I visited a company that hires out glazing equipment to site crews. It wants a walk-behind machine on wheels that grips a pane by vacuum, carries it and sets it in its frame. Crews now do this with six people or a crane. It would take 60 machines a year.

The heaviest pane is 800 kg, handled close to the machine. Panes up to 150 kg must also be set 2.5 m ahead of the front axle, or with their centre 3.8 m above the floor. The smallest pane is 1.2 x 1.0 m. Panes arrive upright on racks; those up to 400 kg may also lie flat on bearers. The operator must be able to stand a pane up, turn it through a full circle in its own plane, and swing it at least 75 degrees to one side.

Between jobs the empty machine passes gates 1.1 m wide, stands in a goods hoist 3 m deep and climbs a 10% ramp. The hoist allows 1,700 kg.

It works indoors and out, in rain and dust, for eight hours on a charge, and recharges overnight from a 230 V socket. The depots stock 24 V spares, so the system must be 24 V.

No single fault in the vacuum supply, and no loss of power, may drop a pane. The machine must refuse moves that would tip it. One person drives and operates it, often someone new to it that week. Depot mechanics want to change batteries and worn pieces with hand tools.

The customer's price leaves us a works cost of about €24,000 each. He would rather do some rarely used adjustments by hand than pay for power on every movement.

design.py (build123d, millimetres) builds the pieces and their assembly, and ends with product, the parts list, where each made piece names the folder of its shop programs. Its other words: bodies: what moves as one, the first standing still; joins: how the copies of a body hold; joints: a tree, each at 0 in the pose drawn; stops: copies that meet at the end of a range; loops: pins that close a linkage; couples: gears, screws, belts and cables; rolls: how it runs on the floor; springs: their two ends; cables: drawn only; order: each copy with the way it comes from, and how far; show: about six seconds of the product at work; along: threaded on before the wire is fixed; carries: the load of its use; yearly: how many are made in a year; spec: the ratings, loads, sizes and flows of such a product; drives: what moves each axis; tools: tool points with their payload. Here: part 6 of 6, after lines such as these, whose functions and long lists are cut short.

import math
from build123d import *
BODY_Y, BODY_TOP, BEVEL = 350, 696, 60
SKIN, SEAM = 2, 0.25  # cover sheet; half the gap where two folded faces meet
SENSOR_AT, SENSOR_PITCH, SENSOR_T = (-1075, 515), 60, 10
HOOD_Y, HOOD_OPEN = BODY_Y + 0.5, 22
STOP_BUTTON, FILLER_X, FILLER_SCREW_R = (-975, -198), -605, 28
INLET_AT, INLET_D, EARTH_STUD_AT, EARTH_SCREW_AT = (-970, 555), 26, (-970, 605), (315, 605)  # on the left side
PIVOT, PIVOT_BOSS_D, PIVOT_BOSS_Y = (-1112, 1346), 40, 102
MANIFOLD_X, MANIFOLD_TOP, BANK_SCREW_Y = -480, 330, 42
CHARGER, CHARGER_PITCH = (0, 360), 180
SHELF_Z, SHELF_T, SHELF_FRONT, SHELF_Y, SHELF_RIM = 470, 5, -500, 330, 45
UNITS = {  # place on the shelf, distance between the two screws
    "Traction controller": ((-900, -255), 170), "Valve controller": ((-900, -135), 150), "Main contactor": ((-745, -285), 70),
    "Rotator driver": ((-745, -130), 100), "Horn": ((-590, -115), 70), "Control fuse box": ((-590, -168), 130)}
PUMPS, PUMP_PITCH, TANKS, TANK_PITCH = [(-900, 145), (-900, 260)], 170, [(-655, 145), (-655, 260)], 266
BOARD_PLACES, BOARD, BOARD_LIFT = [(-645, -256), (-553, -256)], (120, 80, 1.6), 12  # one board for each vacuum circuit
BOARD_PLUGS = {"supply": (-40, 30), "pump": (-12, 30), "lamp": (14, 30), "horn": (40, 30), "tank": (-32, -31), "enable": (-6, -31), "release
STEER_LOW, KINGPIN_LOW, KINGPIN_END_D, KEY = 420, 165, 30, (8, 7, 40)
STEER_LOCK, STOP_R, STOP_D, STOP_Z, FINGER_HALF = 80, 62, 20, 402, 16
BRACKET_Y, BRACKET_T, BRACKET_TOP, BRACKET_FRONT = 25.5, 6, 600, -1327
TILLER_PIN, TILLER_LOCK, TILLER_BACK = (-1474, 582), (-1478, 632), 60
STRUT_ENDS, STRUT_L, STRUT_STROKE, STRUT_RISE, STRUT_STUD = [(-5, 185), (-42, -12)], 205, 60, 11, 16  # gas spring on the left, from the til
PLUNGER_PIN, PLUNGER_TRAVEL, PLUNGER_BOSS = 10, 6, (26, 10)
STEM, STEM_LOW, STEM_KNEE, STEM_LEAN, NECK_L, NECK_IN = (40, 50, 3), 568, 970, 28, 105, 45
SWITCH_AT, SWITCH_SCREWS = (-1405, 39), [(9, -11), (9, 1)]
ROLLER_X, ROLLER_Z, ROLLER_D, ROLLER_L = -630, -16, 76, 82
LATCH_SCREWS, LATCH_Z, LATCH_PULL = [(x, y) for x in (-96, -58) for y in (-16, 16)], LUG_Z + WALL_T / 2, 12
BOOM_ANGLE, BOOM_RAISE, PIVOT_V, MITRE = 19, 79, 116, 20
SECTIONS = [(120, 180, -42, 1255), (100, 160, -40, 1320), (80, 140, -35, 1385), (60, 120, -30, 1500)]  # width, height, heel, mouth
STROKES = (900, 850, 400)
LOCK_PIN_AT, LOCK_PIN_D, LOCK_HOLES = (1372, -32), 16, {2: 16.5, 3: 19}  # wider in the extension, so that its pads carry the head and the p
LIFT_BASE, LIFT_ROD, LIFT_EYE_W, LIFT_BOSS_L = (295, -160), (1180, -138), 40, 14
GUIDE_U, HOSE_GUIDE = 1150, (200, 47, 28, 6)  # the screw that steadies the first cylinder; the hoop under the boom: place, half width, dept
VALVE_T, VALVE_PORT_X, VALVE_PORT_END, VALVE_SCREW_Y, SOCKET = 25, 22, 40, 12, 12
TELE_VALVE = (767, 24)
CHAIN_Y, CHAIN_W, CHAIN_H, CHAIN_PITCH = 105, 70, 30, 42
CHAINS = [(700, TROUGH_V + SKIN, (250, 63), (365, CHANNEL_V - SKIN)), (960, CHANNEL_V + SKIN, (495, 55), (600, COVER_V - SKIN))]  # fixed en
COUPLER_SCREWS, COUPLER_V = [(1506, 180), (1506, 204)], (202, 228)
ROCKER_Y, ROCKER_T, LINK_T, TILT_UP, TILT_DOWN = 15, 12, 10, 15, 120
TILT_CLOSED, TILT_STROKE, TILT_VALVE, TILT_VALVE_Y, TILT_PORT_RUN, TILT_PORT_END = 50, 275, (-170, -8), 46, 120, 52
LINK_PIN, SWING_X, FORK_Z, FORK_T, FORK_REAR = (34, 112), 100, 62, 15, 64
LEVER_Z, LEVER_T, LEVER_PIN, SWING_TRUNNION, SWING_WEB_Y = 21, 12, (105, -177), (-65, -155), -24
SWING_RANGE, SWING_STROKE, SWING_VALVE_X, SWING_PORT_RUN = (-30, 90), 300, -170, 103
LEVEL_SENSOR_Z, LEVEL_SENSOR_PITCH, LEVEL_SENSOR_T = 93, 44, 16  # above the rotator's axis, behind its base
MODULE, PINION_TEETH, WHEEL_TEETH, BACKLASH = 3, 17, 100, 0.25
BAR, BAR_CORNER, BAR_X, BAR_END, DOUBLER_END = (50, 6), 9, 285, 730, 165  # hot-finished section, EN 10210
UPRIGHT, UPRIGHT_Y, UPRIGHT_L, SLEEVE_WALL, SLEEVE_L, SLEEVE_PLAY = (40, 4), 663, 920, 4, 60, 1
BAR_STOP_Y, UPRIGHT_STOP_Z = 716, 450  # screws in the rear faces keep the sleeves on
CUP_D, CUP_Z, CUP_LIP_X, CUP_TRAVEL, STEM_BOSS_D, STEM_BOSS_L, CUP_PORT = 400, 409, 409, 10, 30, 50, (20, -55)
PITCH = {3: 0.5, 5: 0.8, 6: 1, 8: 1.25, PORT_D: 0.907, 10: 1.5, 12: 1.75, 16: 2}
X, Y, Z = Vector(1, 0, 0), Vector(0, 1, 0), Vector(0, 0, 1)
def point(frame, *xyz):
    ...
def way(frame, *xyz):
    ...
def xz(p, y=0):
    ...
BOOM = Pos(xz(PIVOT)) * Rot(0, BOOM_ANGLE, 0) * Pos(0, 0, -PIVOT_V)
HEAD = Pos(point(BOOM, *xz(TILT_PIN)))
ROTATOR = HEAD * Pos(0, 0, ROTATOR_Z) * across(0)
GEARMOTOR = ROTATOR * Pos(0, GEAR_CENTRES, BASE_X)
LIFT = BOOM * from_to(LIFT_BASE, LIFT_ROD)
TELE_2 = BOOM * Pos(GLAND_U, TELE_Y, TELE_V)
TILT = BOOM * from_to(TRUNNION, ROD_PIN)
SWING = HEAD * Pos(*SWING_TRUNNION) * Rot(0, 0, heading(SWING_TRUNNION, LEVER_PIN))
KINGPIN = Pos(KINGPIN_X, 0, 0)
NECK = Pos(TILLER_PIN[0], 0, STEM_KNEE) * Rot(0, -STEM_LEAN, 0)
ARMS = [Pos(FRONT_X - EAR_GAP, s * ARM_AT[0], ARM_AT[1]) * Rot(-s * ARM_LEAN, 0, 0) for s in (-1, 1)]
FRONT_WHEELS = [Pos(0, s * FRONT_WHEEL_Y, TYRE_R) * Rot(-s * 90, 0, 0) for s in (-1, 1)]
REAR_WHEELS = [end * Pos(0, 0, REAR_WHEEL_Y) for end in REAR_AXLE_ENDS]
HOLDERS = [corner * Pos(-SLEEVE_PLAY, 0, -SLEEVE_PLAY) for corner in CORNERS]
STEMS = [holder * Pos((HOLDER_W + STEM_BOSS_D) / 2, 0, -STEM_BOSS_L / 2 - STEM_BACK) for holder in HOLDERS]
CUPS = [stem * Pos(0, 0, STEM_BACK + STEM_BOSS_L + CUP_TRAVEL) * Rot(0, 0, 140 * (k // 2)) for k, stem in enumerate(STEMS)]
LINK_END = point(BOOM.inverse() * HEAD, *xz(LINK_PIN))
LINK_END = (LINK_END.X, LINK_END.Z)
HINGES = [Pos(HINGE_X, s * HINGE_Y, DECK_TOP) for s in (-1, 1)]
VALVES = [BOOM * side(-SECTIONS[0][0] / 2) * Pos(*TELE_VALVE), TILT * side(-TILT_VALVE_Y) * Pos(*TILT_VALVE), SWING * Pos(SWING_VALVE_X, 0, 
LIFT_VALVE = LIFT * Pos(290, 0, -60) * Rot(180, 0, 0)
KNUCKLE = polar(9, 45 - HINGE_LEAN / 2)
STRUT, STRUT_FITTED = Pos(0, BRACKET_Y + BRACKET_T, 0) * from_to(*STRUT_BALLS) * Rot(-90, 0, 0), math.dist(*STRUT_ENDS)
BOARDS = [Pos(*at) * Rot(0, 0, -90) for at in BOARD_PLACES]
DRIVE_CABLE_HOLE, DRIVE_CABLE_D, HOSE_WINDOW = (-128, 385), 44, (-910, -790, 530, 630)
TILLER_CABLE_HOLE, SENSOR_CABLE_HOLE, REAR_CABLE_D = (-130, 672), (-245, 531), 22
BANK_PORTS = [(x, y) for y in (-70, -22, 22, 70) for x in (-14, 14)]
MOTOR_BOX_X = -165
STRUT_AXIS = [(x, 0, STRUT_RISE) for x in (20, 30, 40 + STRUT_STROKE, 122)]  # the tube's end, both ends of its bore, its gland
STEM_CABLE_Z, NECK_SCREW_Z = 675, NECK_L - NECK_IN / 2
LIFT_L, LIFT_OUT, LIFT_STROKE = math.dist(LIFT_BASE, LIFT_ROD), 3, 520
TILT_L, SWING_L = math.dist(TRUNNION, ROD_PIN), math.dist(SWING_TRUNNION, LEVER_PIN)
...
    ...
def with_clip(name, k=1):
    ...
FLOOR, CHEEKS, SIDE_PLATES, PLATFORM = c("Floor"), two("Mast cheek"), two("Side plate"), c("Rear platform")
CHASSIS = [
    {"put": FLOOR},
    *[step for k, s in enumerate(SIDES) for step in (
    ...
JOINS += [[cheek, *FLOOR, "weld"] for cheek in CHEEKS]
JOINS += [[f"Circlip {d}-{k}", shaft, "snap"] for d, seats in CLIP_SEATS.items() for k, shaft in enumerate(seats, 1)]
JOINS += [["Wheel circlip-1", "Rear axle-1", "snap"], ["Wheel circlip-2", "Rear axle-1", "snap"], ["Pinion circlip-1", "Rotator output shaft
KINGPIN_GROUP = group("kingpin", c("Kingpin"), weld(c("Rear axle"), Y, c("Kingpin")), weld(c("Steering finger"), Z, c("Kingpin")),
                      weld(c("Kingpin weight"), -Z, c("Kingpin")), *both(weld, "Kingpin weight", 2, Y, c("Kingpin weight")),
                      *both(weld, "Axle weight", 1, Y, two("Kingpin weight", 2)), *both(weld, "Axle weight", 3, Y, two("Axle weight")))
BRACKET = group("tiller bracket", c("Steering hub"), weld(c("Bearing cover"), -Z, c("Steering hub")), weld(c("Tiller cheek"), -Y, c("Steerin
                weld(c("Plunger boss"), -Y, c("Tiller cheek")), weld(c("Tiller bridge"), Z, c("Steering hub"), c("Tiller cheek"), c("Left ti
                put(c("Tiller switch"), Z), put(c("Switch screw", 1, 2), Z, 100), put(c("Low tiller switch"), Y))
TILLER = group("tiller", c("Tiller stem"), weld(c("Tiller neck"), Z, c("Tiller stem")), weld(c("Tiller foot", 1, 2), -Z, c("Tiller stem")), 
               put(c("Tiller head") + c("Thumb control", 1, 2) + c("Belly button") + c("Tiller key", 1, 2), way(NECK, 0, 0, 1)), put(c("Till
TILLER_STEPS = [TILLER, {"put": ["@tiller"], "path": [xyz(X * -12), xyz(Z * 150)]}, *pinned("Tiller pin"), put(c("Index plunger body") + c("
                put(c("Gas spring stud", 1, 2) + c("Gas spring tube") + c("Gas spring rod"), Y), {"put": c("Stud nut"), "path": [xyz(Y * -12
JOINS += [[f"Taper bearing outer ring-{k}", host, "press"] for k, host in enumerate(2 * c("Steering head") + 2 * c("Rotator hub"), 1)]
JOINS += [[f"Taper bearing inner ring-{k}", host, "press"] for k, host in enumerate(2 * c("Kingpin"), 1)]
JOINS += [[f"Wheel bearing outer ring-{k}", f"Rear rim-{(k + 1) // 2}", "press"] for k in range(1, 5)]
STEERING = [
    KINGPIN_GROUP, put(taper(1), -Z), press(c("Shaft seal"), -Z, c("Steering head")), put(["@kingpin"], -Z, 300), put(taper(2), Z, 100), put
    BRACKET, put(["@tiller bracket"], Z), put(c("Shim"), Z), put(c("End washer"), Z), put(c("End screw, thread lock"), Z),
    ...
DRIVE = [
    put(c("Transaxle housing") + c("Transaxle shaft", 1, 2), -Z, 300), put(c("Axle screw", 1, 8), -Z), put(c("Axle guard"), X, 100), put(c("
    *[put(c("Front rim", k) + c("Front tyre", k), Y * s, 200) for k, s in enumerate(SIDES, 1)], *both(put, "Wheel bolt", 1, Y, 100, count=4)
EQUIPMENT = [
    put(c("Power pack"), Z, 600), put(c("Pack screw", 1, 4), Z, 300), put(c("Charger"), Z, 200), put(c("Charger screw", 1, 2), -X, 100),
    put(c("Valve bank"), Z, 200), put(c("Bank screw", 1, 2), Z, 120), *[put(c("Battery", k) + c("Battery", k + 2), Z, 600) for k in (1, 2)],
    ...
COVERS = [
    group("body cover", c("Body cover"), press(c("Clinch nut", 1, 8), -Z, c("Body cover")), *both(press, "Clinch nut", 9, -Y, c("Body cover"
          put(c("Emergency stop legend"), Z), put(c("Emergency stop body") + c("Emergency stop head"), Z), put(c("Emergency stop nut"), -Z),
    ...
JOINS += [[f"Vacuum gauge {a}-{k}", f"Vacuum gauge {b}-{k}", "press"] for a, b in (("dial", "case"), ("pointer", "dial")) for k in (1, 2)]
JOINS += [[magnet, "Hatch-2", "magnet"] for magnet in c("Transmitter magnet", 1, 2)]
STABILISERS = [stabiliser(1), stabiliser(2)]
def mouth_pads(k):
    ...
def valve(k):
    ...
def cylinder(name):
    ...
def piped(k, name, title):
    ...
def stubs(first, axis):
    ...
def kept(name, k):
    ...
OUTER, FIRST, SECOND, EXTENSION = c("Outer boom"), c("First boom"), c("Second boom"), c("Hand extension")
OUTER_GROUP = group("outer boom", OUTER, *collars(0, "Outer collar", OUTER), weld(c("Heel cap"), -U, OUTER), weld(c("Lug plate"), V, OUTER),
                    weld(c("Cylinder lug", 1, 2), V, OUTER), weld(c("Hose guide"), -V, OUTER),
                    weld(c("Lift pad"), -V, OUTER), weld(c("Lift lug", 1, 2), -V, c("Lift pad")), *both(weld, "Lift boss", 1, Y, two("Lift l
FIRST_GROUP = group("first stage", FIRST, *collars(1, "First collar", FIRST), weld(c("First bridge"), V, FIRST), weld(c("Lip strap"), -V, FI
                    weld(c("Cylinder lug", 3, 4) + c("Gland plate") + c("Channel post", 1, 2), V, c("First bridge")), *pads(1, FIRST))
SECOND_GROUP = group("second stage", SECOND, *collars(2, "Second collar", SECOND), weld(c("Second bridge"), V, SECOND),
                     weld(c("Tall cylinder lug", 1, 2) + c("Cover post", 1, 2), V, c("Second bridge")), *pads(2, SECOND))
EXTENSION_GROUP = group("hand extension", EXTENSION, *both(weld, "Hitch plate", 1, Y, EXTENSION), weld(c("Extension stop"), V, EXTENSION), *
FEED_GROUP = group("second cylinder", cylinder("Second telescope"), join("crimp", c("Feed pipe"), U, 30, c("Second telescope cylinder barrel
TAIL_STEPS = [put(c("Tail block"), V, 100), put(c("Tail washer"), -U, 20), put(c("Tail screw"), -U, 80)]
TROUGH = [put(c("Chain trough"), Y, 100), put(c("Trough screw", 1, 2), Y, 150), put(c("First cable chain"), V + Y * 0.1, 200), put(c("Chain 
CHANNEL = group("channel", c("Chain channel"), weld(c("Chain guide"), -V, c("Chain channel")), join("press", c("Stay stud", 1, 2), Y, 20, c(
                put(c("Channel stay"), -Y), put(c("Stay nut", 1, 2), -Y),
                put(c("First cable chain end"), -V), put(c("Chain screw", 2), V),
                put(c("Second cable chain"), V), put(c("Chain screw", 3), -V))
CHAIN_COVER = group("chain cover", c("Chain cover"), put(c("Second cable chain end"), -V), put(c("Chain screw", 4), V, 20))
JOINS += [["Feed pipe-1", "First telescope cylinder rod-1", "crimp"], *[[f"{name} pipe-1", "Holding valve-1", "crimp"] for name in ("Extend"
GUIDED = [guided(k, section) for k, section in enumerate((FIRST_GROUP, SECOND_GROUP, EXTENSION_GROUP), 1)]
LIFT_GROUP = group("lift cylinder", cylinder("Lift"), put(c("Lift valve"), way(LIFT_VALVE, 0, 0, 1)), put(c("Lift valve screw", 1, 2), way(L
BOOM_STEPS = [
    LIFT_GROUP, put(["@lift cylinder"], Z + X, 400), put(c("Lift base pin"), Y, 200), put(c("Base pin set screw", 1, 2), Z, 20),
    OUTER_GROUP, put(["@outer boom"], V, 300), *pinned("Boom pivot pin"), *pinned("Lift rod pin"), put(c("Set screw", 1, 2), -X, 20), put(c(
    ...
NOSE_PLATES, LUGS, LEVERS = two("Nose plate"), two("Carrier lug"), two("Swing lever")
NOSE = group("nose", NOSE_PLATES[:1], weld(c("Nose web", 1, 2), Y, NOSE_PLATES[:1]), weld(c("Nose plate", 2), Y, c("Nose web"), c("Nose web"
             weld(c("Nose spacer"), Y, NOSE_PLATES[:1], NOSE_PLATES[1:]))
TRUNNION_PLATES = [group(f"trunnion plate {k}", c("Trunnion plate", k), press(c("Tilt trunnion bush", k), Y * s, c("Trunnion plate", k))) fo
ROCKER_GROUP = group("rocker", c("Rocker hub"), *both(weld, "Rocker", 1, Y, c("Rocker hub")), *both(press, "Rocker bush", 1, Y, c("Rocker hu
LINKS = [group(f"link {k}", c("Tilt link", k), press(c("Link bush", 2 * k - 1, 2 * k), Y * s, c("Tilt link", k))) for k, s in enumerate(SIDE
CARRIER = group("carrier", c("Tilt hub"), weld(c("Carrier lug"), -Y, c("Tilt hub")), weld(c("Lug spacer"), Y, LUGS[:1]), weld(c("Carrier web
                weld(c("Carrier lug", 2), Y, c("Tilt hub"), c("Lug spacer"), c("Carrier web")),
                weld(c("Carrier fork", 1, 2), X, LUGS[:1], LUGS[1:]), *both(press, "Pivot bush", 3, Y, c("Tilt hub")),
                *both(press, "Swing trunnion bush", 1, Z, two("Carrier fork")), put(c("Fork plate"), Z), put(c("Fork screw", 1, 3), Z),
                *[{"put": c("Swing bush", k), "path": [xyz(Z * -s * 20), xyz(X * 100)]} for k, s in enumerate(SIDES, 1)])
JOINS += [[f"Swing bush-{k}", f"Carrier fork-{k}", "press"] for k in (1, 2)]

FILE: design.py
SWING_GROUP = group("swing block", c("Swing hub"), weld(c("Swing lever"), -Z, c("Swing hub")), weld(c("Swing web"), Z, LEVERS[:1]), weld(c("Swing lever", 2), Z, c("Swing hub"), c("Swing web")),
                    weld(c("Rotator base"), X, LEVERS[:1], LEVERS[1:]), weld(c("Pinion guard"), X, c("Rotator base")),
                    put(c("Spindle"), X), put(c("Flange screw", 1, 6), X), put(c("Vacuum fitting", 1, 2), -X, 15), put(c("Level sensor"), -X), put(c("Level sensor screw", 1, 2), -X))
PINION_COPIES = c("Rotator output shaft") + c("Pinion key") + c("Pinion") + c("Pinion circlip")
GEARMOTOR_GROUP = group("gear motor", c("Rotator gearbox") + c("Rotator motor") + c("Rotator output shaft"), put(c("Pinion key"), way(PINION, 1, 0, 0), 20), put(c("Pinion"), X),
                        put(c("Pinion circlip"), X, 20))
SWING_GROUP["steps"] += [GEARMOTOR_GROUP, put(["@gear motor"], -X, 70), put(c("Gearbox screw", 1, 4), -X)]
HUB = c("Rotator hub")
FRAME = group("crossbar", HUB, weld(c("Spoked wheel"), -X, HUB), *both(weld, "Crossbar", 1, Y, HUB, c("Spoked wheel")), weld(c("Crossbar doubler"), X, HUB, c("Crossbar"), c("Crossbar", 2)),
              *[put(c("Vacuum fitting", k), way(FITTINGS[k - 1], 0, 0, 1), 20) for k in (3, 4)], put(c("Gear ring"), -X), put(c("Ring screw", 1, 6), X),
              *[put(c("Union seal", k), X) for k in (1, 2, 3)], put(taper(3), -X), press(c("Shaft seal", 2), -X, HUB))
UPRIGHTS = [group(f"upright {k}", c("Upright", k), weld(c("Bar sleeve", k), -X, c("Upright", k)), weld(c("Knob boss", k), way(KNOBS[k - 1], 0, 0, 1), c("Bar sleeve", k))) for k in (1, 2)]
CUP_UNITS = [c("Suction cup plate", k) + c("Suction cup pad", k) + c("Suction cup filter", k) for k in range(1, 5)]
HOLDER_GROUPS = [group(f"cup holder {k}", c("Cup holder", k), weld(c("Stem boss", k), way(HOLDERS[k - 1], 1, 0, 0), c("Cup holder", k)),
                       weld(c("Knob boss", k + 2), way(KNOBS[k + 1], 0, 0, 1), c("Cup holder", k))) for k in range(1, 5)]
CUP_STEPS = [[group(f"cup {k}", CUP_UNITS[k - 1], put(c("Cup stem", k), -X), put(c("Cup screw", 4 * k - 3, 4 * k), -X), put(c("Cup spring", k), -X, 100)), put([f"@cup {k}"], X, 100),
              put(c("Stem washer", k), -X), put(c("Stem screw, thread lock", k), -X)] for k in range(1, 5)]
HEAD_STEPS = [
    NOSE, put(["@nose"], U, 200), *TRUNNION_PLATES, *[put([f"@trunnion plate {k}"], Y * s, 40) for k, s in enumerate(SIDES, 1)],
    *both(put, "Nose screw", 1, Y, 40, count=4), *both(put, "Claw", 1, Y, 40), *both(put, "Claw screw", 1, Y, 40),
    *pinned("Hitch pin", 1), *pinned("Hitch pin", 2), ROCKER_GROUP, put(["@rocker"], U + V, 300), *kept("Rocker pin", 1),
    piped(2, "tilt", "Tilt"), put(["@tilt cylinder"], V, 150), *stubs(1, Y), put(c("Coupler block"), Y), put(c("Coupler screw", 1, 2), Y),
    CARRIER, put(["@carrier"], X, 200), *kept("Tilt pin", 2), *LINKS, put(["@link 1", "@link 2"], X + Z, 200), *pinned("Link pin", 1), *pinned("Link pin", 2),
    {**SWING_GROUP, "steps": [*SWING_GROUP["steps"], piped(3, "swing", "Swing"), put(["@swing cylinder"], -X, 100), *pinned("Lever pin")]},
    put(["@swing block"], X, 600), *pinned("Swing pin"), put(c("Swing set screw"), Y, 30), *stubs(3, Z),
    FRAME, put(["@crossbar"], X, 150), put(taper(4), X), put(c("Shim", 2), X), put(c("End washer", 2), X), put(c("End screw, thread lock", 2), X), press(c("Hub cap"), X, HUB),
    *UPRIGHTS, *[put([f"@upright {k}"], Y * s, 150) for k, s in enumerate(SIDES, 1)], *HOLDER_GROUPS,
    *[put([f"@cup holder {k}"], Z * s, 100) for k, s in enumerate((1, -1, -1, 1), 1)], *[put(c("Star knob", k), way(knob, 0, 0, 1), 40) for k, knob in enumerate(KNOBS, 1)],
    put(c("Crossbar stop screw", 1, 2) + c("Upright stop screw", 1, 4), -X), *[step for steps in CUP_STEPS for step in steps]]
ORDER = [
    *CHASSIS, *DRIVE, *EQUIPMENT, *COVERS, *STEERING, *TILLER_STEPS,
    *[step for k, s in enumerate(SIDES, 1) for step in (STABILISERS[k - 1], put([f"@stabiliser {k}"], -X, 100), *pinned("Stabiliser pin", k))], *BOOM_STEPS, *HEAD_STEPS]


# ================================================================ bodies and joints
def without(copies, *names):
    return [copy for copy in copies if not copy.startswith(names)]


def guides(k):
    """What stays in the mouth of the section round section k."""
    return copies_in(*GUIDED[k - 1])


def valve_copies(k):
    return copies_in(*valve(k))


BODIES = {
    "chassis": FLOOR,
    "front hood": c("Front hood") + c("Recessed handle", 3, 4) + c("Clinch nut", 13, 16) + c("Hinge hood leaf", 1, 2) + c("Hinge screw", 5, 8),
    **{f"{hand} front wheel": c("Transaxle shaft", k) + c("Front rim", k) + c("Front tyre", k) + c("Wheel bolt", 4 * k - 3, 4 * k) for k, hand in ((1, "right"), (2, "left"))},
    "steering": copies_in(KINGPIN_GROUP, BRACKET) + c("Taper bearing inner ring", 1, 2) + c("Steering key") + c("Shim") + c("End washer") + c("End screw, thread lock")
    + c("Wheel bearing inner ring", 1, 4) + c("Wheel circlip", 1, 2) + c("Index plunger body") + with_clip("Tiller pin") + c("Gas spring stud", 2) + c("Stud nut"),
    **{f"{hand} rear wheel": c("Rear rim", k) + c("Rear tyre", k) + c("Wheel bearing outer ring", 2 * k - 1, 2 * k) + c("Wheel cap", k) for k, hand in ((1, "right"), (2, "left"))},
    "tiller": copies_in(TILLER) + c("Gas spring stud"), "tiller plunger": c("Index plunger pin"), "gas tube": c("Gas spring tube"), "gas rod": c("Gas spring rod"),
    **{name: copies for k, hand in ((1, "right"), (2, "left")) for name, copies in (
        (f"{hand} stabiliser", without(copies_in(STABILISERS[k - 1]), "Roller-", "Latch bolt")), (f"{hand} roller", c("Roller", k)), (f"{hand} latch", c("Latch bolt", k)))},
    "lift barrel": without(copies_in(LIFT_GROUP), "Lift cylinder rod"), "lift ram": c("Lift cylinder rod"),
    "boom": copies_in(OUTER_GROUP, *TROUGH) + guides(1) + with_clip("Lift rod pin") + c("Set screw", 3, 4) + with_clip("Telescope pin") + c("First telescope cylinder barrel") + valve_copies(1)
    + c("Extend pipe") + c("Retract pipe") + c("Guide screw"),
    "first stage": without(copies_in(FIRST_GROUP, FEED_GROUP, *TAIL_STEPS, CHANNEL), "Second telescope cylinder rod") + guides(2) + with_clip("Telescope pin", 2)
    + c("First telescope cylinder rod") + c("Return pipe") + c("Gland screw", 1, 4) + c("Post screw", 1, 2),
    "second stage": copies_in(SECOND_GROUP, CHAIN_COVER) + guides(3) + with_clip("Telescope pin", 3) + c("Post screw", 3, 4),
    "second ram": c("Second telescope cylinder rod"), "lock pin": c("Lock pin"),
    "nose": copies_in(EXTENSION_GROUP, NOSE, *TRUNNION_PLATES) + c("Nose screw", 1, 8) + c("Claw", 1, 2) + c("Claw screw", 1, 2) + with_clip("Hitch pin")
    + with_clip("Hitch pin", 2) + copies_in(*kept("Rocker pin", 1), *kept("Tilt pin", 2)) + c("Coupler block") + c("Coupler screw", 1, 2),
    "tilt barrel": c("Tilt cylinder barrel") + valve_copies(2) + c("Tilt pipe", 1, 2) + copies_in(*stubs(1, Y)), "tilt ram": c("Tilt cylinder rod"),
    "rocker": copies_in(ROCKER_GROUP) + with_clip("Link pin"), "right link": copies_in(LINKS[0]), "left link": copies_in(LINKS[1]),
    "carrier": copies_in(CARRIER) + with_clip("Link pin", 2),
    "swing barrel": c("Swing cylinder barrel") + valve_copies(3) + c("Swing pipe", 1, 2) + copies_in(*stubs(3, Z)), "swing ram": c("Swing cylinder rod"),
    "swing block": without(copies_in(SWING_GROUP), *PINION_COPIES) + with_clip("Lever pin") + with_clip("Swing pin") + c("Swing set screw")
    + c("Taper bearing inner ring", 3, 4) + c("Shim", 2) + c("End washer", 2) + c("End screw, thread lock", 2),
    "pinion": PINION_COPIES,
    "cup frame": without(copies_in(FRAME), "Taper bearing inner") + c("Taper bearing outer ring", 4) + c("Hub cap") + c("Crossbar stop screw", 1, 2),
    **{f"upright {k}": copies_in(step) + c("Upright stop screw", 2 * k - 1, 2 * k) for k, step in enumerate(UPRIGHTS, 1)},
    **{f"cup holder {k}": copies_in(step) + c("Cup spring", k) for k, step in enumerate(HOLDER_GROUPS, 1)}, **{f"knob {k}": c("Star knob", k) for k in range(1, 7)},
    **{f"cup {k}": without(copies_in(*steps), "Cup spring") for k, steps in enumerate(CUP_STEPS, 1)}}


def joint(name, kind, on, moves, frame, axis, travel=None, **words):
    return {"name": name, "type": kind, "on": on, "moves": moves, "at": xyz(frame.position), "axis": xyz(axis), **({"range": list(travel)} if travel else {}), **words}


def loop(a, b, frame, axis):
    return {"between": [a, b], "at": xyz(frame.position), "axis": xyz(axis)}


def on_boom(p):
    return BOOM * Pos(xz(p))


HANDS = [(1, "right", -1), (2, "left", 1)]
SLIDERS = [step["group"] for step in UPRIGHTS + HOLDER_GROUPS]
UPRIGHT_IN, UPRIGHT_OUT = UPRIGHT_Y - SLEEVE_L / 2 - DOUBLER_END, BAR_STOP_Y - HEADS["ISO4762"][8] / 2 - UPRIGHT_Y - SLEEVE_L / 2
HOLDER_OUT = UPRIGHT_STOP_Z - HEADS["ISO4762"][6] / 2 - CUP_Z - SLEEVE_L / 2
HOLDER_INS = [CUP_Z - SLEEVE_L / 2 - (BAR[0] / 2 + SLEEVE_PLAY + SLEEVE_WALL) + s * SLEEVE_PLAY for s in SIDES * 2]
JOINTS = [
    joint("front hood", "hinge", "chassis", "front hood", HINGES[0] * Pos(xz(KNUCKLE)), Y, (0, HOOD_OPEN), after={"lift": 30},
          holds_by=c("Hinge hood leaf") + c("Hinge deck leaf")),  # the hinges hold 8 N m, the hood wants 7; it opens further once the deck tray is off
    *[joint(f"{hand} front wheel", "hinge", "chassis", f"{hand} front wheel", FRONT_WHEELS[k - 1], Y) for k, hand, _ in HANDS],
    joint("steering", "hinge", "chassis", "steering", KINGPIN * Pos(0, 0, STEER_LOW), Z, (-STEER_LOCK, STEER_LOCK), holds_by="hand"),
    *[joint(f"{hand} rear wheel", "hinge", "steering", f"{hand} rear wheel", REAR_WHEELS[k - 1], Y) for k, hand, _ in HANDS],
    joint("tiller plunger", "slide", "steering", "tiller plunger", PLUNGER, -Y, (0, PLUNGER_TRAVEL), holds_by=c("Index plunger pin") + c("Index plunger body")),
    joint("tiller", "hinge", "steering", "tiller", Pos(xz(TILLER_PIN)), -Y, (0, TILLER_BACK), after={"tiller plunger": PLUNGER_TRAVEL}, holds_by=c("Index plunger pin") + c("Tiller stem")),
    # Let go, the tiller rises by itself: the gas spring gives 16 to 18 N m against 13 of its weight.
    joint("gas tube", "hinge", "tiller", "gas tube", STRUT * Pos(0, 0, STRUT_RISE), Y, (-3, 3)),
    joint("gas rod", "slide", "gas tube", "gas rod", STRUT * Pos(STRUT_AXIS[3]), way(STRUT, 1, 0, 0), (STRUT_L - STRUT_STROKE - STRUT_FITTED, STRUT_L - STRUT_FITTED)),
    *[item for (k, hand, s), arm in zip(HANDS, ARMS) for item in (
        joint(f"{hand} stabiliser", "hinge", "chassis", f"{hand} stabiliser", arm, way(arm, 0, 0, -s), (0, 90), after={f"{hand} latch": LATCH_PULL},
              holds_by=c("Latch bolt", k) + c("Stabiliser lug", k + 1)),
        joint(f"{hand} latch", "slide", f"{hand} stabiliser", f"{hand} latch", arm * Pos(-80, 0, LATCH_Z), -X, (0, LATCH_PULL), holds_by=c("Latch bolt", k) + c("Latch body", k)),
        joint(f"{hand} roller", "hinge", f"{hand} stabiliser", f"{hand} roller", arm * Pos(ROLLER_X, 0, ROLLER_Z), X))],
    joint("lift", "hinge", "chassis", "boom", Pos(xz(PIVOT)), -Y, (0, BOOM_RAISE)),
    joint("lift barrel", "hinge", "chassis", "lift barrel", LIFT, -Y, (0, 82)),
    joint("lift ram", "slide", "lift barrel", "lift ram", LIFT * Pos(800, 0, 0), way(LIFT, 1, 0, 0), (-LIFT_OUT, LIFT_STROKE - LIFT_OUT)),
    joint("first telescope", "slide", "boom", "first stage", on_boom((SECTIONS[0][3], 0)), U, (0, STROKES[0])),
    joint("second telescope", "slide", "first stage", "second stage", on_boom((SECTIONS[1][3], 0)), U, (0, STROKES[1])),
    joint("second ram", "slide", "first stage", "second ram", TELE_2, U, (0, STROKES[1])),
    joint("lock pin", "slide", "second stage", "lock pin", on_boom(LOCK_PIN_AT), -Y, (0, 120), loose=True),  # its two balls keep it in until the grip is pressed
    joint("hand extension", "slide", "second stage", "nose", on_boom((SECTIONS[2][3], 0)), U, (0, STROKES[2]), holds_by=c("Lock pin") + EXTENSION),
    joint("tilt", "hinge", "nose", "carrier", HEAD, -Y, (-TILT_DOWN, TILT_UP)),

    joint("rocker", "hinge", "nose", "rocker", ROCKER, Y, (-9, 62)),
    *[joint(f"{hand} link", "hinge", "rocker", f"{hand} link", LINK * Pos(0, s * (LINK_Y + LINK_T / 2), 0), Y, (-29, 8)) for _, hand, s in HANDS],
    joint("tilt barrel", "hinge", "nose", "tilt barrel", TILT, Y, (-6, 17)),
    joint("tilt ram", "slide", "tilt barrel", "tilt ram", TILT, way(TILT, 1, 0, 0), (TILT_CLOSED - TILT_L, TILT_CLOSED + TILT_STROKE - TILT_L)),
    joint("swing", "hinge", "carrier", "swing block", HEAD * Pos(SWING_X, 0, 0), Z, SWING_RANGE),  # to the right, the crossbar meets the swing cylinder
    joint("swing barrel", "hinge", "carrier", "swing barrel", SWING, Z, (-1, 33)),
    joint("swing ram", "slide", "swing barrel", "swing ram", SWING, way(SWING, 1, 0, 0), (SWING_CLOSED - SWING_L, SWING_CLOSED + SWING_STROKE - SWING_L)),
    joint("rotate", "hinge", "swing block", "cup frame", ROTATOR * Pos(0, 0, BAR_X), X),
    joint("pinion", "hinge", "swing block", "pinion", PINION, X),
    # Each knob's dog point drops into an index hole, one every 100 mm, and the knob then draws its sleeve against the tube.
    *[joint(f"knob {k}", "screw", body, f"knob {k}", knob, way(knob, 0, 0, 1), (0, 14 * 360), pitch=PITCH[10], comes_out=True) for k, (body, knob) in enumerate(zip(SLIDERS, KNOBS), 1)],
    *[joint(f"upright {k}", "slide", "cup frame", f"upright {k}", at, way(at, 1, 0, 0), (-UPRIGHT_IN, UPRIGHT_OUT), after={f"knob {k}": 4 * 360},
            holds_by=c("Bar sleeve", k) + c("Crossbar", k)) for k, at in enumerate(BAR_SLEEVES, 1)],
    *[joint(f"cup holder {k}", "slide", f"upright {(k + 1) // 2}", f"cup holder {k}", at, way(at, 0, (-1) ** k, 0), (-inward, HOLDER_OUT), after={f"knob {k + 2}": 4 * 360},
            holds_by=c("Cup holder", k) + c("Upright", (k + 1) // 2)) for k, (at, inward) in enumerate(zip(HOLDERS, HOLDER_INS), 1)],
    *[joint(f"cup {k}", "slide", f"cup holder {k}", f"cup {k}", stem, X, (-CUP_TRAVEL, 0)) for k, stem in enumerate(STEMS, 1)]]


# ================================================================ cables and hoses
def cable(d, finish, *legs):
    """A line round corners; each leg is a body, a frame and corners in that frame."""
    corners = [(body, point(frame, *p)) for body, frame, *points in legs for p in points]
    runs = [b - a for (_, a), (_, b) in zip(corners, corners[1:])]
    through = [[corners[0][0], xyz(corners[0][1]), xyz(runs[0].normalized())]]
    for k, ((body, corner), before, after) in enumerate(zip(corners[1:], runs, runs[1:])):
        room = min(before.length * (0.49 if k else 0.95), after.length * (0.49 if k < len(runs) - 2 else 0.95), 8 * d)
        through += [[body, xyz(corner + run.normalized() * s * room), xyz(run.normalized())] for run, s in ((before, -1), (after, 1))]
    return {"d": d, "finish": finish, "through": [*through, [corners[-1][0], xyz(corners[-1][1]), xyz(runs[-1].normalized())]]}


def inside(*corners):
    return ("chassis", Pos(), *corners)


def wire(d, *corners, finish="black rubber"):
    return cable(d, finish, inside(*corners))


def arch(d, a, b, z, *between, finish="black rubber"):
    """From the top of one unit to the top of another, at height z."""
    return wire(d, a, (*a[:2], z), *[(*p, z) for p in between], (*b[:2], z), b, finish=finish)


def top(unit, x, y, z):
    return (UNITS[unit][0][0] + x, UNITS[unit][0][1] + y, SHELF_TOP + z)


def plug(k, name, along=0):
    x, y = BOARD_PLUGS[name]
    return tuple(point(BOARDS[k], x + along, y, BOARD_Z + BOARD[2] + 9))


RED, EARTH, LINK_Z, LOOM_Z = "red rubber", "#9ad83c rubber", 455, 640
CONTROLLER_STUDS = [top("Traction controller", x, 0, 65) for x in (-60, -30, 0, 30, 60)]  # U, V, W, minus, plus
MINUS, BAY_X = CONTROLLER_STUDS[3], SHELF_FRONT + 40
CONTACTOR_IN, CONTACTOR_OUT = top("Main contactor", -12.5, 0, 80), top("Main contactor", 12.5, 0, 80)
LIVE_FEED, SWITCHED_FEED = [top("Control fuse box", x, 0, 45) for x in (-27.5, 27.5)]
FUSES = [top("Control fuse box", x, 14, 35) for x in (-48, -36, -20, -8, 14, 44)]  # key, both vacuum circuits, charger; valves, rotator
STOP_TERMINALS = [(STOP_BUTTON[0], STOP_BUTTON[1] + y, BODY_TOP - 46) for y in (-10, 10)]
ISOLATOR_STUDS = [tuple(point(ISOLATOR, 0, y, -SKIN - 52)) for y in (-12, 12)]
BIGHT_X, BIGHT_LOW, HOSE_V, HEAD_LANE_Y = (-770, -968), 210, -100.5, 25
HEAD_LANES = [(9 * y, row * 4.1) for row, ys in ((-1, (-1.5, -0.5, 0.5, 1.5)), (1, (1, -1, 0))) for y in ys]  # tilt, swing; the rotator's cable, vacuum
LOOP_U, LOOP_V = (1385, 1450), -100


def to_motor(d, start, lane, y, z):
    return wire(d, start, (*start[:2], LOOM_Z), (-780, lane, LOOM_Z), (-470, lane, LOOM_Z - 20), (-300, y, z), (MOTOR_BOX_X, y, z))


def to_tiller(start, y):
    hole_y, z = TILLER_CABLE_HOLE
    return [inside(start, (*start[:2], z), (-925, hole_y + y, z), (-1075 + y, hole_y + y, z), (-1075 + y, y, z), (-1254, y, z), (-1300, y, z + 46)), ("steering", KINGPIN, (-5, y, 790))]


def to_panel(d, start, seat, deep, z, finish="black rubber"):
    """Through a cheek's window, between the hoses, and up the inside of the mast's back."""
    lane, behind = 2 if start[1] < 0 else 52, point(seat, 0, 0, -72)
    return wire(d, start, (*start[:2], z), (-875, math.copysign(95, start[1]), z), (-875, lane, z), (-988, lane, z), (-988, lane, 790), behind, point(seat, 0, 0, -deep), finish=finish)


def bight(y):
    """Between the cheeks each line hangs in a bight, which gives 500 mm; the boom draws 380 of that as it rises."""
    return inside((BIGHT_X[0], y, 500), (BIGHT_X[0], y, BIGHT_LOW), (BIGHT_X[1], y, BIGHT_LOW))


def up_mast(y):
    return [bight(y), inside((BIGHT_X[1], y, 930), (-1062, y, 1005)), ("boom", BOOM, (HOSE_GUIDE[0] - 50, y, HOSE_V), (430, y, HOSE_V))]


def from_bank(k, y):
    x, port_y = BANK_PORTS[k]
    z = 500 + x
    return inside((MANIFOLD_X + x, port_y, MANIFOLD_TOP + 80), (MANIFOLD_X + x, port_y, z), (FILLER_X, math.copysign(20 + 0.4 * abs(port_y), port_y), z), (-690, y, z))


def along_boom():
    """The middle of the head's lines: under the boom, through both cable chains, and round a hanging loop that pays out the hand extension's 400 mm."""
    y, v = CHAIN_Y, [floor + CHAIN_H / 2 for _, floor, *_ in CHAINS]
    loops = [[(joint.X, y, joint.Y) for joint in chain_joints(k)[0][-8:-1]] for k in (0, 1)]
    upper = [(end, y, roof - CHAIN_H / 2) for *_, (end, roof) in CHAINS]
    return [*up_mast(HEAD_LANE_Y), ("boom", BOOM, (620, y, HOSE_V), (850, y, HOSE_V), (850, y, v[0]), *loops[0]),
            ("first stage", BOOM, upper[0], (980, y, upper[0][2]), (HOSE_TURN_U, y, 85), (HOSE_TURN_U, y, 155), (980, y, v[1]), *loops[1]),
            ("second stage", BOOM, upper[1], (LOOP_U[0], y, upper[1][2]), (LOOP_U[0], y, LOOP_V)), ("nose", BOOM, (LOOP_U[1], y, LOOP_V), (LOOP_U[1], y, 40))]


def head_line(lane, start, *legs):
    """One of the seven lines to the head, in its place in their bundle."""
    y, row = HEAD_LANES[lane]
    middle = [(body, point(frame, *p)) for body, frame, *points in along_boom() for p in points]
    normals = [(b - a).cross(Y).normalized() for (_, a), (_, b) in zip(middle, middle[1:])]
    corners = [(body, Pos(), p + Y * y + (m + n) / (1 + m.dot(n)) * row) for (body, p), m, n in zip(middle, normals[:1] + normals, normals + normals[-1:])]
    return cable(8, "black rubber", start, *corners, *legs)


def valve_port(body, frame, s, lead=42):
    return (body, frame, (s * 45, -38 - lead, VALVE_T / 2), (s * 45, -38, VALVE_T / 2))


def past_tilt(y, z):
    """Beside the tilt pin, where the tilt hardly changes a line's length."""
    return [("nose", HEAD, (-70, y, z + 45)), ("carrier", HEAD, (5, y, z))]


def to_cup(k):
    """From the hub's fitting for its diagonal, under the crossbar, to cup k."""
    circuit, spot = (k - 1) % 2, point(ROTATOR.inverse() * CUPS[k - 1], *CUP_PORT, 0)
    y, z = -31, 275 + 9 * circuit
    rise = [(480, y, z), (575, y, z), (600, y, 340), (620, 60, 340), (628, 130, 304), (660, 215, 309)] if spot.Y > 0 else [(480, y, z), (560, y, z), (625, -110, 300), (660, -200, 309)]
    under, *rise = [(math.copysign(out, spot.X), up, forward) for out, up, forward in [(160, y, z), *rise]]
    return [("cup frame", FITTINGS[2 + circuit], (0, 0, 3), (0, 0, 58)), ("cup frame", ROTATOR, under), (f"upright {(k + 1) // 2}", ROTATOR, *rise),
            (f"cup holder {k}", ROTATOR, (spot.X, spot.Y - math.copysign(80, spot.Y), 300), (spot.X, spot.Y, 300)), (f"cup {k}", ROTATOR, tuple(spot))]


# 230 V: fused IP44 inlet with its potted lead to the charger, 4 A; earth to the charger's case, the body cover and the frame.
# 24 V power: one string of four 6 V 210 Ah batteries, the 250 A fuse on its plus pole, the isolator in its minus lead, main contactor 250 A; cables of 35 mm2 in conduit.
#   Traction controller 250 A: transaxle motor (three phases, 120 A), its brake (1.5 A) and encoder, tiller head with belly switch, both tiller switches, contactor coil.
#   Power pack motor, 110 A, by its own relay. With flat batteries, jump leads on the fuse and the isolator raise the boom.
# 24 V switched, through the control fuse box: rotator driver 30 A (gear motor, 14 A); valve controller 20 A. Its 16 outputs: 8 solenoids of 2 A, pack relay, rotator left
#   and right, suck, two release keys, creep speed, one spare. Its inputs: the radio transmitter, overload sensor, level sensor, a lift release from each vacuum board.
# 24 V unswitched, through the control fuse box: charger 40 A; key switch 5 A; a fuse of 7.5 A for each vacuum board (pump 2.5 A, suck and release valve, two switch
#   contacts, lamp). The key feeds the traction controller's logic and, through the emergency stop, the contactor's coil: drives stop, the brake closes, the vacuum stays on.
# The vacuum circuits share only the horn. It has a cell of its own, and sounds when either board drops its hold line: at the danger level, or without supply.
#   Without current each suck and release valve joins its tank to its cups, so a pane stays held. Both release keys together switch the coil on, which shuts the tank
#   and vents the cups; it stays on until "suck". The boom won't rise with a pane until both circuits are at working vacuum. The isolator switches everything off.
# The belly switch drives the machine away from the operator; the tiller switches brake it with the tiller upright or right down. With a pane it creeps at 0.25 m/s.
# Hoses for 210 bar: DN6, 12 outside, to lift and telescope; thermoplastic DN4, 8 outside, least radius 25, to tilt and swing, which take 2 L/min.
CABLES = [
    *[arch(11, BATTERY_POLES[a][i], BATTERY_POLES[b][j], LINK_Z) for a, i, b, j in ((1, 0, 0, 0), (2, 0, 3, 0))],
    arch(11, BATTERY_POLES[0][1], BATTERY_POLES[2][1], LINK_Z, (-680, -110), (-680, 200)),
    wire(11, point(MAIN_FUSE, 40, 0, 10), (BAY_X, *tuple(point(MAIN_FUSE, 0, 0, 10))[1:]), (BAY_X, -200, 610), (*CONTACTOR_IN[:2], 610), CONTACTOR_IN, finish=RED),
    wire(11, BATTERY_POLES[3][1], (*BATTERY_POLES[3][1][:2], LINK_Z), (BAY_X, 293, LINK_Z), (BAY_X, ISOLATOR_STUDS[1][1], 600), (*ISOLATOR_STUDS[1][:2], 600), ISOLATOR_STUDS[1]),
    arch(11, ISOLATOR_STUDS[0], MINUS, 610, (-892, 105), (-892, -105)), arch(11, CONTACTOR_OUT, CONTROLLER_STUDS[4], 600, finish=RED),
    wire(11, CONTACTOR_OUT, (*CONTACTOR_OUT[:2], 600), (-430, -260, 600), (-350, -105, 470), (-350, -105, 312), (-350, -35, 312), finish=RED),
    wire(11, MINUS, (*MINUS[:2], 625), (-440, -280, 615), (-310, -80, 470), (-310, -40, 400), (-310, -20, 294)),
    arch(11, CONTACTOR_IN, LIVE_FEED, 597, finish=RED), arch(11, CONTACTOR_OUT, SWITCHED_FEED, 595, finish=RED),
    *[to_motor(11, stud, lane, DRIVE_CABLE_HOLE[0] + y, DRIVE_CABLE_HOLE[1] + z) for stud, lane, y, z in zip(CONTROLLER_STUDS, (-262, -249, -236), (-10, 0, 10), (-2, 10, -2))],
    to_motor(6, top("Traction controller", -30, 40, 55), -222, DRIVE_CABLE_HOLE[0], DRIVE_CABLE_HOLE[1] - 13),
    wire(6, (-260, -50, CHARGER[1] + 55), (-260, -50, 510), (-440, -140, 585), (*FUSES[3][:2], 585), FUSES[3], finish=RED),
    wire(6, (-260, -70, CHARGER[1] + 55), (-260, -70, 500), (-440, -295, 630), (*MINUS[:2], 635), MINUS),
    wire(7, point(INLET, 0, 0, -36), point(INLET, 0, 0, -65), (-940, 285, 615), (-420, 230, 615), (-260, 60, 510), (-260, 60, CHARGER[1] + 55)),
    wire(3, point(INLET, 0, 6, -36), point(INLET, 0, 6, -50), point(EARTH_STUD, 0, 0, 50), point(EARTH_STUD, 0, 0, 12), finish=EARTH),
    wire(3, point(EARTH_STUD, 0, 0, 12), point(EARTH_STUD, 0, 0, BODY_Y - EARTH_SCREW_AT[0]), point(EARTH_SCREW, 0, 0, 5), finish=EARTH),
    to_panel(5, FUSES[0], KEY_SWITCH * Pos(-5, 0), 42, 585, RED), to_panel(5, STOP_TERMINALS[0], KEY_SWITCH * Pos(5, 0), 42, 591, RED),
    wire(5, STOP_TERMINALS[0], (*STOP_TERMINALS[0][:2], 600), (*top("Traction controller", -55, -30, 0)[:2], 570), top("Traction controller", -55, -30, 55), finish=RED),
    arch(5, STOP_TERMINALS[1], top("Main contactor", 0, 18, 70), 578, finish=RED), arch(5, top("Main contactor", 0, -18, 70), top("Traction controller", 45, -40, 55), 580),
    arch(6, FUSES[4], top("Valve controller", 50, -20, 40), 565, finish=RED), arch(6, MINUS, top("Valve controller", 25, -20, 40), 570),
    arch(6, FUSES[5], top("Rotator driver", 25, -27, 32), 555, finish=RED), arch(6, MINUS, top("Rotator driver", -25, -27, 32), 575),
    arch(5, top("Traction controller", 0, 40, 55), top("Valve controller", 0, -20, 40), 560), arch(5, top("Valve controller", 50, 20, 40), top("Rotator driver", -25, 27, 32), 550),
    wire(8, top("Valve controller", 25, 20, 40), (-875, -115, 570), (-410, -100, 570), (-410, -70, 450), (-410, -70, MANIFOLD_TOP + 53)),
    wire(5, top("Valve controller", 0, 20, 40), (-900, -115, 578), (-700, -90, 578), (-390, -90, 578), (-350, -20, 420), (-350, -20, 334.5)),
    *[line for k, (pump, tank) in enumerate(zip(PUMPS, TANKS)) for line in (
        arch(5, FUSES[1 + k], plug(k, "supply", -2.5), 540 + 6 * k, finish=RED), arch(5, MINUS, plug(k, "supply", 2.5), 562 + 6 * k),
        arch(5, plug(k, "horn"), top("Horn", 30 * k - 15, 0, 35), 545), to_panel(5, plug(k, "lamp"), LAMP_SEATS[1 - k], 42, 597 + 6 * k),
        arch(5, plug(k, "enable"), top("Valve controller", -50, 20 * k - 20, 40), 618 + 6 * k), arch(5, plug(k, "release"), top("Valve controller", -35, 20 * k - 20, 40), 630 + 6 * k),
        arch(5, plug(k, "pump"), (pump[0] - 40, pump[1], SHELF_TOP + 63), 652 + 6 * k, (-665, -100), (-665, 100)),
        arch(5, plug(k, "tank"), (*tank, SHELF_TOP + 135), 664 + 6 * k, (-560, -100), (-560, 100)),
        arch(8, (pump[0] + 45, pump[1], SHELF_TOP + 112), (tank[0] - 78, tank[1], SHELF_TOP + 125), 630),
        to_panel(4, (tank[0] - 65, tank[1], SHELF_TOP + 125), GAUGE_SEATS[1 - k], 14, 617 + 5 * k))],
    cable(6, "black rubber", *to_tiller(top("Traction controller", -30, -30, 55), -3.2), ("tiller", Pos(TILLER_PIN[0], 0, STEM_CABLE_Z), (60, 0, 0), (0, 0, 0), (0, 0, STEM_KNEE - STEM_CABLE_Z)),
          ("tiller", NECK, (0, 0, NECK_L))),
    cable(5, "black rubber", *to_tiller(top("Traction controller", -55, 30, 55), 3.2), ("steering", Pos(*SWITCH_AT, BRACKET_TOP), (-12, -6, 135), (-12, -6, 75))),
    cable(4, "black rubber", ("steering", LOW_SWITCH_SEAT, (0, 0, 24), (0, 0, 45)), ("steering", Pos(*SWITCH_AT, BRACKET_TOP), (-12, 38, 100), (-12, 8, 100), (-12, 8, 75))),
    wire(5, top("Valve controller", -25, 20, 40), (-925, -115, 560), (-988, SENSOR_CABLE_HOLE[0], 565), (-988, *SENSOR_CABLE_HOLE), (-1040, *SENSOR_CABLE_HOLE),
         point(SENSOR, 34, 0, 75), point(SENSOR, 0, 0, 75), point(SENSOR, 0, 0, SENSOR_T)),
    *[cable(12, "black rubber", from_bank(k, y), bight(y), inside((BIGHT_X[1], y, 900)), ("lift barrel", LIFT, (90, y / 2, -72), (340 + s * 45, 0, -125), (340 + s * 45, 125, -120)),
            valve_port("lift barrel", LIFT_VALVE, s, 85)) for k, s, y in ((0, -1, -52), (1, 1, -38))],
    *[cable(12, "black rubber", from_bank(k, y), *up_mast(y), ("boom", BOOM, (TELE_VALVE[0] + s * 45 - 130, VALVE_Y, HOSE_V - 5)), valve_port("boom", VALVES[0], s, 90)) for k, s, y in ((2, -1, -24), (3, 1, -10))],
    *[head_line(lane, from_bank(4 + lane, HEAD_LANE_Y + HEAD_LANES[lane][0]), ("nose", BOOM, (LOOP_U[1], CHAIN_Y + HEAD_LANES[lane][0], v), (LOOP_U[1] - 10, VALVE_Y + 14, v)),
                valve_port("tilt barrel", VALVES[1], s)) for lane, s, v in ((0, -1, 135), (1, 1, 148))],
    *[head_line(lane, from_bank(4 + lane, HEAD_LANE_Y + HEAD_LANES[lane][0]), ("nose", BOOM, (LOOP_U[1], CHAIN_Y + HEAD_LANES[lane][0], 110), (1590, y + 20, 80)), *past_tilt(y, -25),
                ("carrier", HEAD, (15, y, -110), (125 + 5 * s, 50, -110), (125 + 5 * s, -90, -110), (-60, -80, -110)), valve_port("swing barrel", VALVES[2], s)) for lane, s, y in ((2, -1, 72), (3, 1, 81))],
    head_line(4, inside(top("Rotator driver", 25, 27, 32), (-720, -103, 590), (-830, -100, 590), (-830, 34, 590), (BIGHT_X[0], 34, 590)), ("nose", BOOM, (LOOP_U[1], CHAIN_Y + 9, 130), (1590, 110, 100)),
              *past_tilt(90, 0), ("carrier", HEAD, (15, 90, 150), (SWING_X - 40, 20, 280)), ("swing block", GEARMOTOR, (-45, 100, -130), (-45, 100, -77))),
    cable(4, "black rubber", ("swing block", GEARMOTOR, (-45, 112, -77), (-45, 112, -100), (0, 20, -100)), ("swing block", LEVEL_SENSOR, (0, 0, 70), (0, 0, LEVEL_SENSOR_T))),
    *[head_line(5 + k, inside((x - 52, y, SHELF_TOP + 125), (x - 52, y, 640), (-835 + 12 * k, 110, 600), (-835 + 12 * k, 16 + 9 * k, 600), (BIGHT_X[0], 16 + 9 * k, 600)),
                ("nose", BOOM, (LOOP_U[1], CHAIN_Y - 9 + 9 * k, 110), (LOOP_U[1] - 5, 72, v), (1496, 72, v))) for k, ((x, y), v) in enumerate(zip(TANKS, COUPLER_V))],
    *[cable(8, "black rubber", ("nose", BOOM, (1568, 72, v), (1640 + 20 * k, 72 + 9 * k, v)), *past_tilt(72 + 9 * k, 0), ("carrier", HEAD, (15, 72 + 9 * k, 150)),
            ("swing block", HEAD, (162 + 11 * k, 62, 150), (141 + 11 * k, 58, 8)), ("swing block", FITTINGS[k], (0, 0, 56 - 11 * k), (0, 0, 3))) for k, v in enumerate(COUPLER_V)],
    *[cable(8, "black rubber", *to_cup(k)) for k in range(1, 5)]]

PAYLOAD = 800  # at -80 kPa each cup holds 9 kN of pull and about 5 kN of shear
FLOWS = [{"of": "hydraulic oil", "bar": 210, "bore": 6, **{key: xyz(point(BOOM, *(Vector(a) + (Vector(b) - Vector(a)).normalized() * 2))) for key, a, b in (("in", *run[:2]), ("out", *run[:-3:-1]))}}
         for run in (PIPES["out"], PIPES["in"], PIPES["feed"], PIPES["return"])]
FLOWS += [{"of": "air", "bar": 0.8, "bore": 3, "in": xyz(point(FITTINGS[k + 2], 0, 0, 19)), "out": xyz(point(FITTINGS[k], 0, 0, 19))} for k in (0, 1)]  # vacuum, through the rotary union

product = {
    "name": "Walk-behind glazing robot 800 kg",
    "yearly": 60,
    "pieces": PIECES,
    "bodies": BODIES,

    "joins": JOINS,
    "joints": JOINTS,
    "stops": [
        *[{"joint": "steering", "at": s * STEER_LOCK, "between": c("Steering finger") + c("Steering stop", k)} for k, _, s in HANDS],
        *[{"joint": "tiller", "at": at, "between": c(name) + c("Tiller bridge")} for at, name in ((0, "Tiller stem"), (TILLER_BACK, "Tiller foot"))],
        *[{"joint": f"{hand} stabiliser", "at": 90, "between": c("Stabiliser plate", 2 * k) + c("Stabiliser ear", k)} for k, hand, _ in HANDS],
        *[{"joint": f"{name.lower()} telescope", "at": at, "between": cylinder(f"{name} telescope")} for name, stroke in zip(("First", "Second"), STROKES) for at in (0, stroke)],
        {"joint": "swing", "at": SWING_RANGE[1], "between": cylinder("Swing")},
        {"joint": "hand extension", "at": 0, "between": c("Hitch plate") + SECOND}, {"joint": "hand extension", "at": STROKES[2], "between": c("Extension stop") + mouth_pads(3)[1:]},
        {"joint": "front hood", "at": 0, "between": c("Front hood") + c("Body cover")}, {"joint": "front hood", "at": HOOD_OPEN, "between": c("Front hood") + c("Deck tray")},
        *[{"joint": f"upright {k}", "at": -UPRIGHT_IN, "between": c("Bar sleeve", k) + c("Crossbar doubler")} for k in (1, 2)],
        *[{"joint": f"cup holder {k}", "at": -inward, "between": c("Cup holder", k) + c("Bar sleeve", (k + 1) // 2)} for k, inward in enumerate(HOLDER_INS, 1)],
        *[{"joint": f"upright {k}", "at": UPRIGHT_OUT, "between": c("Bar sleeve", k) + c("Crossbar stop screw", k)} for k in (1, 2)],
        *[{"joint": f"cup holder {k}", "at": HOLDER_OUT, "between": c("Cup holder", k) + c("Upright stop screw", k)} for k in range(1, 5)]],
    "loops": [
        loop("lift ram", "boom", on_boom(LIFT_ROD), Y), loop("second ram", "second stage", TELE_JOINTS[2], Y), loop("tilt ram", "rocker", LINK, Y),
        *[loop(f"{hand} link", "carrier", on_boom(LINK_END) * Pos(0, s * (LINK_Y + LINK_T / 2), 0), Y) for _, hand, s in HANDS], loop("swing ram", "swing block", HEAD * Pos(*LEVER_PIN), Z),
        loop("gas rod", "steering", STRUT * Pos(STRUT_FITTED, 0, STRUT_RISE), Y)],
    "couples": [{"follows": "pinion", "drive": "rotate", "ratio": -WHEEL_TEETH / PINION_TEETH, "between": c("Pinion") + c("Gear ring")}],
    "springs": [{"copy": f"Cup spring-{k}", "from": [f"cup holder {k}", xyz(point(stem, 0, 0, STEM_BOSS_L))], "to": [f"cup {k}", xyz(point(stem, 0, 0, STEM_BOSS_L + CUP_SPRING[2]))]}
                for k, stem in enumerate(STEMS, 1)],
    # Cylinders are rated at 180 bar and peak at 210 bar, less a tenth for friction. Their levers change with the pose: the lift gives 23 to 32 kN m, the tilt
    # 2.7 to 5.6 kN m, the swing 2.15 kN m centred and 0.9 at 90 degrees. One figure stands for each
    # The full payload holds with the boom in and the head centred; the load chart falls with reach and swing. The overload sensor blocks moves outward at 88% of the
    # tipping moment, and with a pane on the cups the level sensor blocks the swing once the swing pin leans over 20 degrees.
    "drives": [
        *[{"joint": f"{hand} front wheel", "by": c("Transaxle housing") + c("Transaxle shaft", k), "rated": 140, "peak": 375, "speed": 400, "brake": True} for k, hand, _ in HANDS],
        {"joint": "lift", "by": cylinder("Lift"), "rated": 30500, "peak": 35600, "speed": 2.5, "brake": True},
        *[{"joint": f"{name.lower()} telescope", "by": cylinder(f"{name} telescope"), "rated": 20000, "peak": 23500, "speed": 60, "brake": True} for name in ("First", "Second")],
        {"joint": "tilt", "by": cylinder("Tilt"), "rated": 4000, "peak": 5000, "speed": 5, "brake": True},
        {"joint": "swing", "by": cylinder("Swing"), "rated": 2150, "peak": 2500, "speed": 5, "brake": True},
        {"joint": "rotate", "by": c("Rotator motor") + c("Rotator output shaft"), "rated": 600, "peak": 1000, "speed": 10, "brake": True}],
    "tools": [{"on": "Hub cap-1", "at": xyz(point(ROTATOR, 0, 0, CUP_LIP_X)), "payload_kg": PAYLOAD}],
    "carries": [{"on": c("Suction cup pad", 1, 4), "newtons": round(9.81 * PAYLOAD)}],
    "rolls": {"along": [1, 0, 0], "wheels": [[f"{hand} {end} wheel", f"{end.title()} tyre-{k}"] for end in ("front", "rear") for k, hand, _ in HANDS]},
    "cables": CABLES,
    "order": ORDER,
    "show": [
        {"move": {"roll": 500}, "seconds": 1}, {"move": {"lift": 45, "tilt": -45}, "seconds": 1.5},
        {"move": {"first telescope": 700, "second telescope": 600, "rotate": 90}, "seconds": 1.5}, {"move": {"swing": 40, "steering": 30}, "seconds": 1},
        {"move": {"swing": 0, "steering": 0, "first telescope": 0, "second telescope": 0, "rotate": 0}, "seconds": 1.5}, {"move": {"lift": 0, "tilt": 0, "roll": 0}, "seconds": 1.5}],
    "spec": {"grams": 1300000, "volts": 24, "run_hours": 8, "flows": FLOWS}}
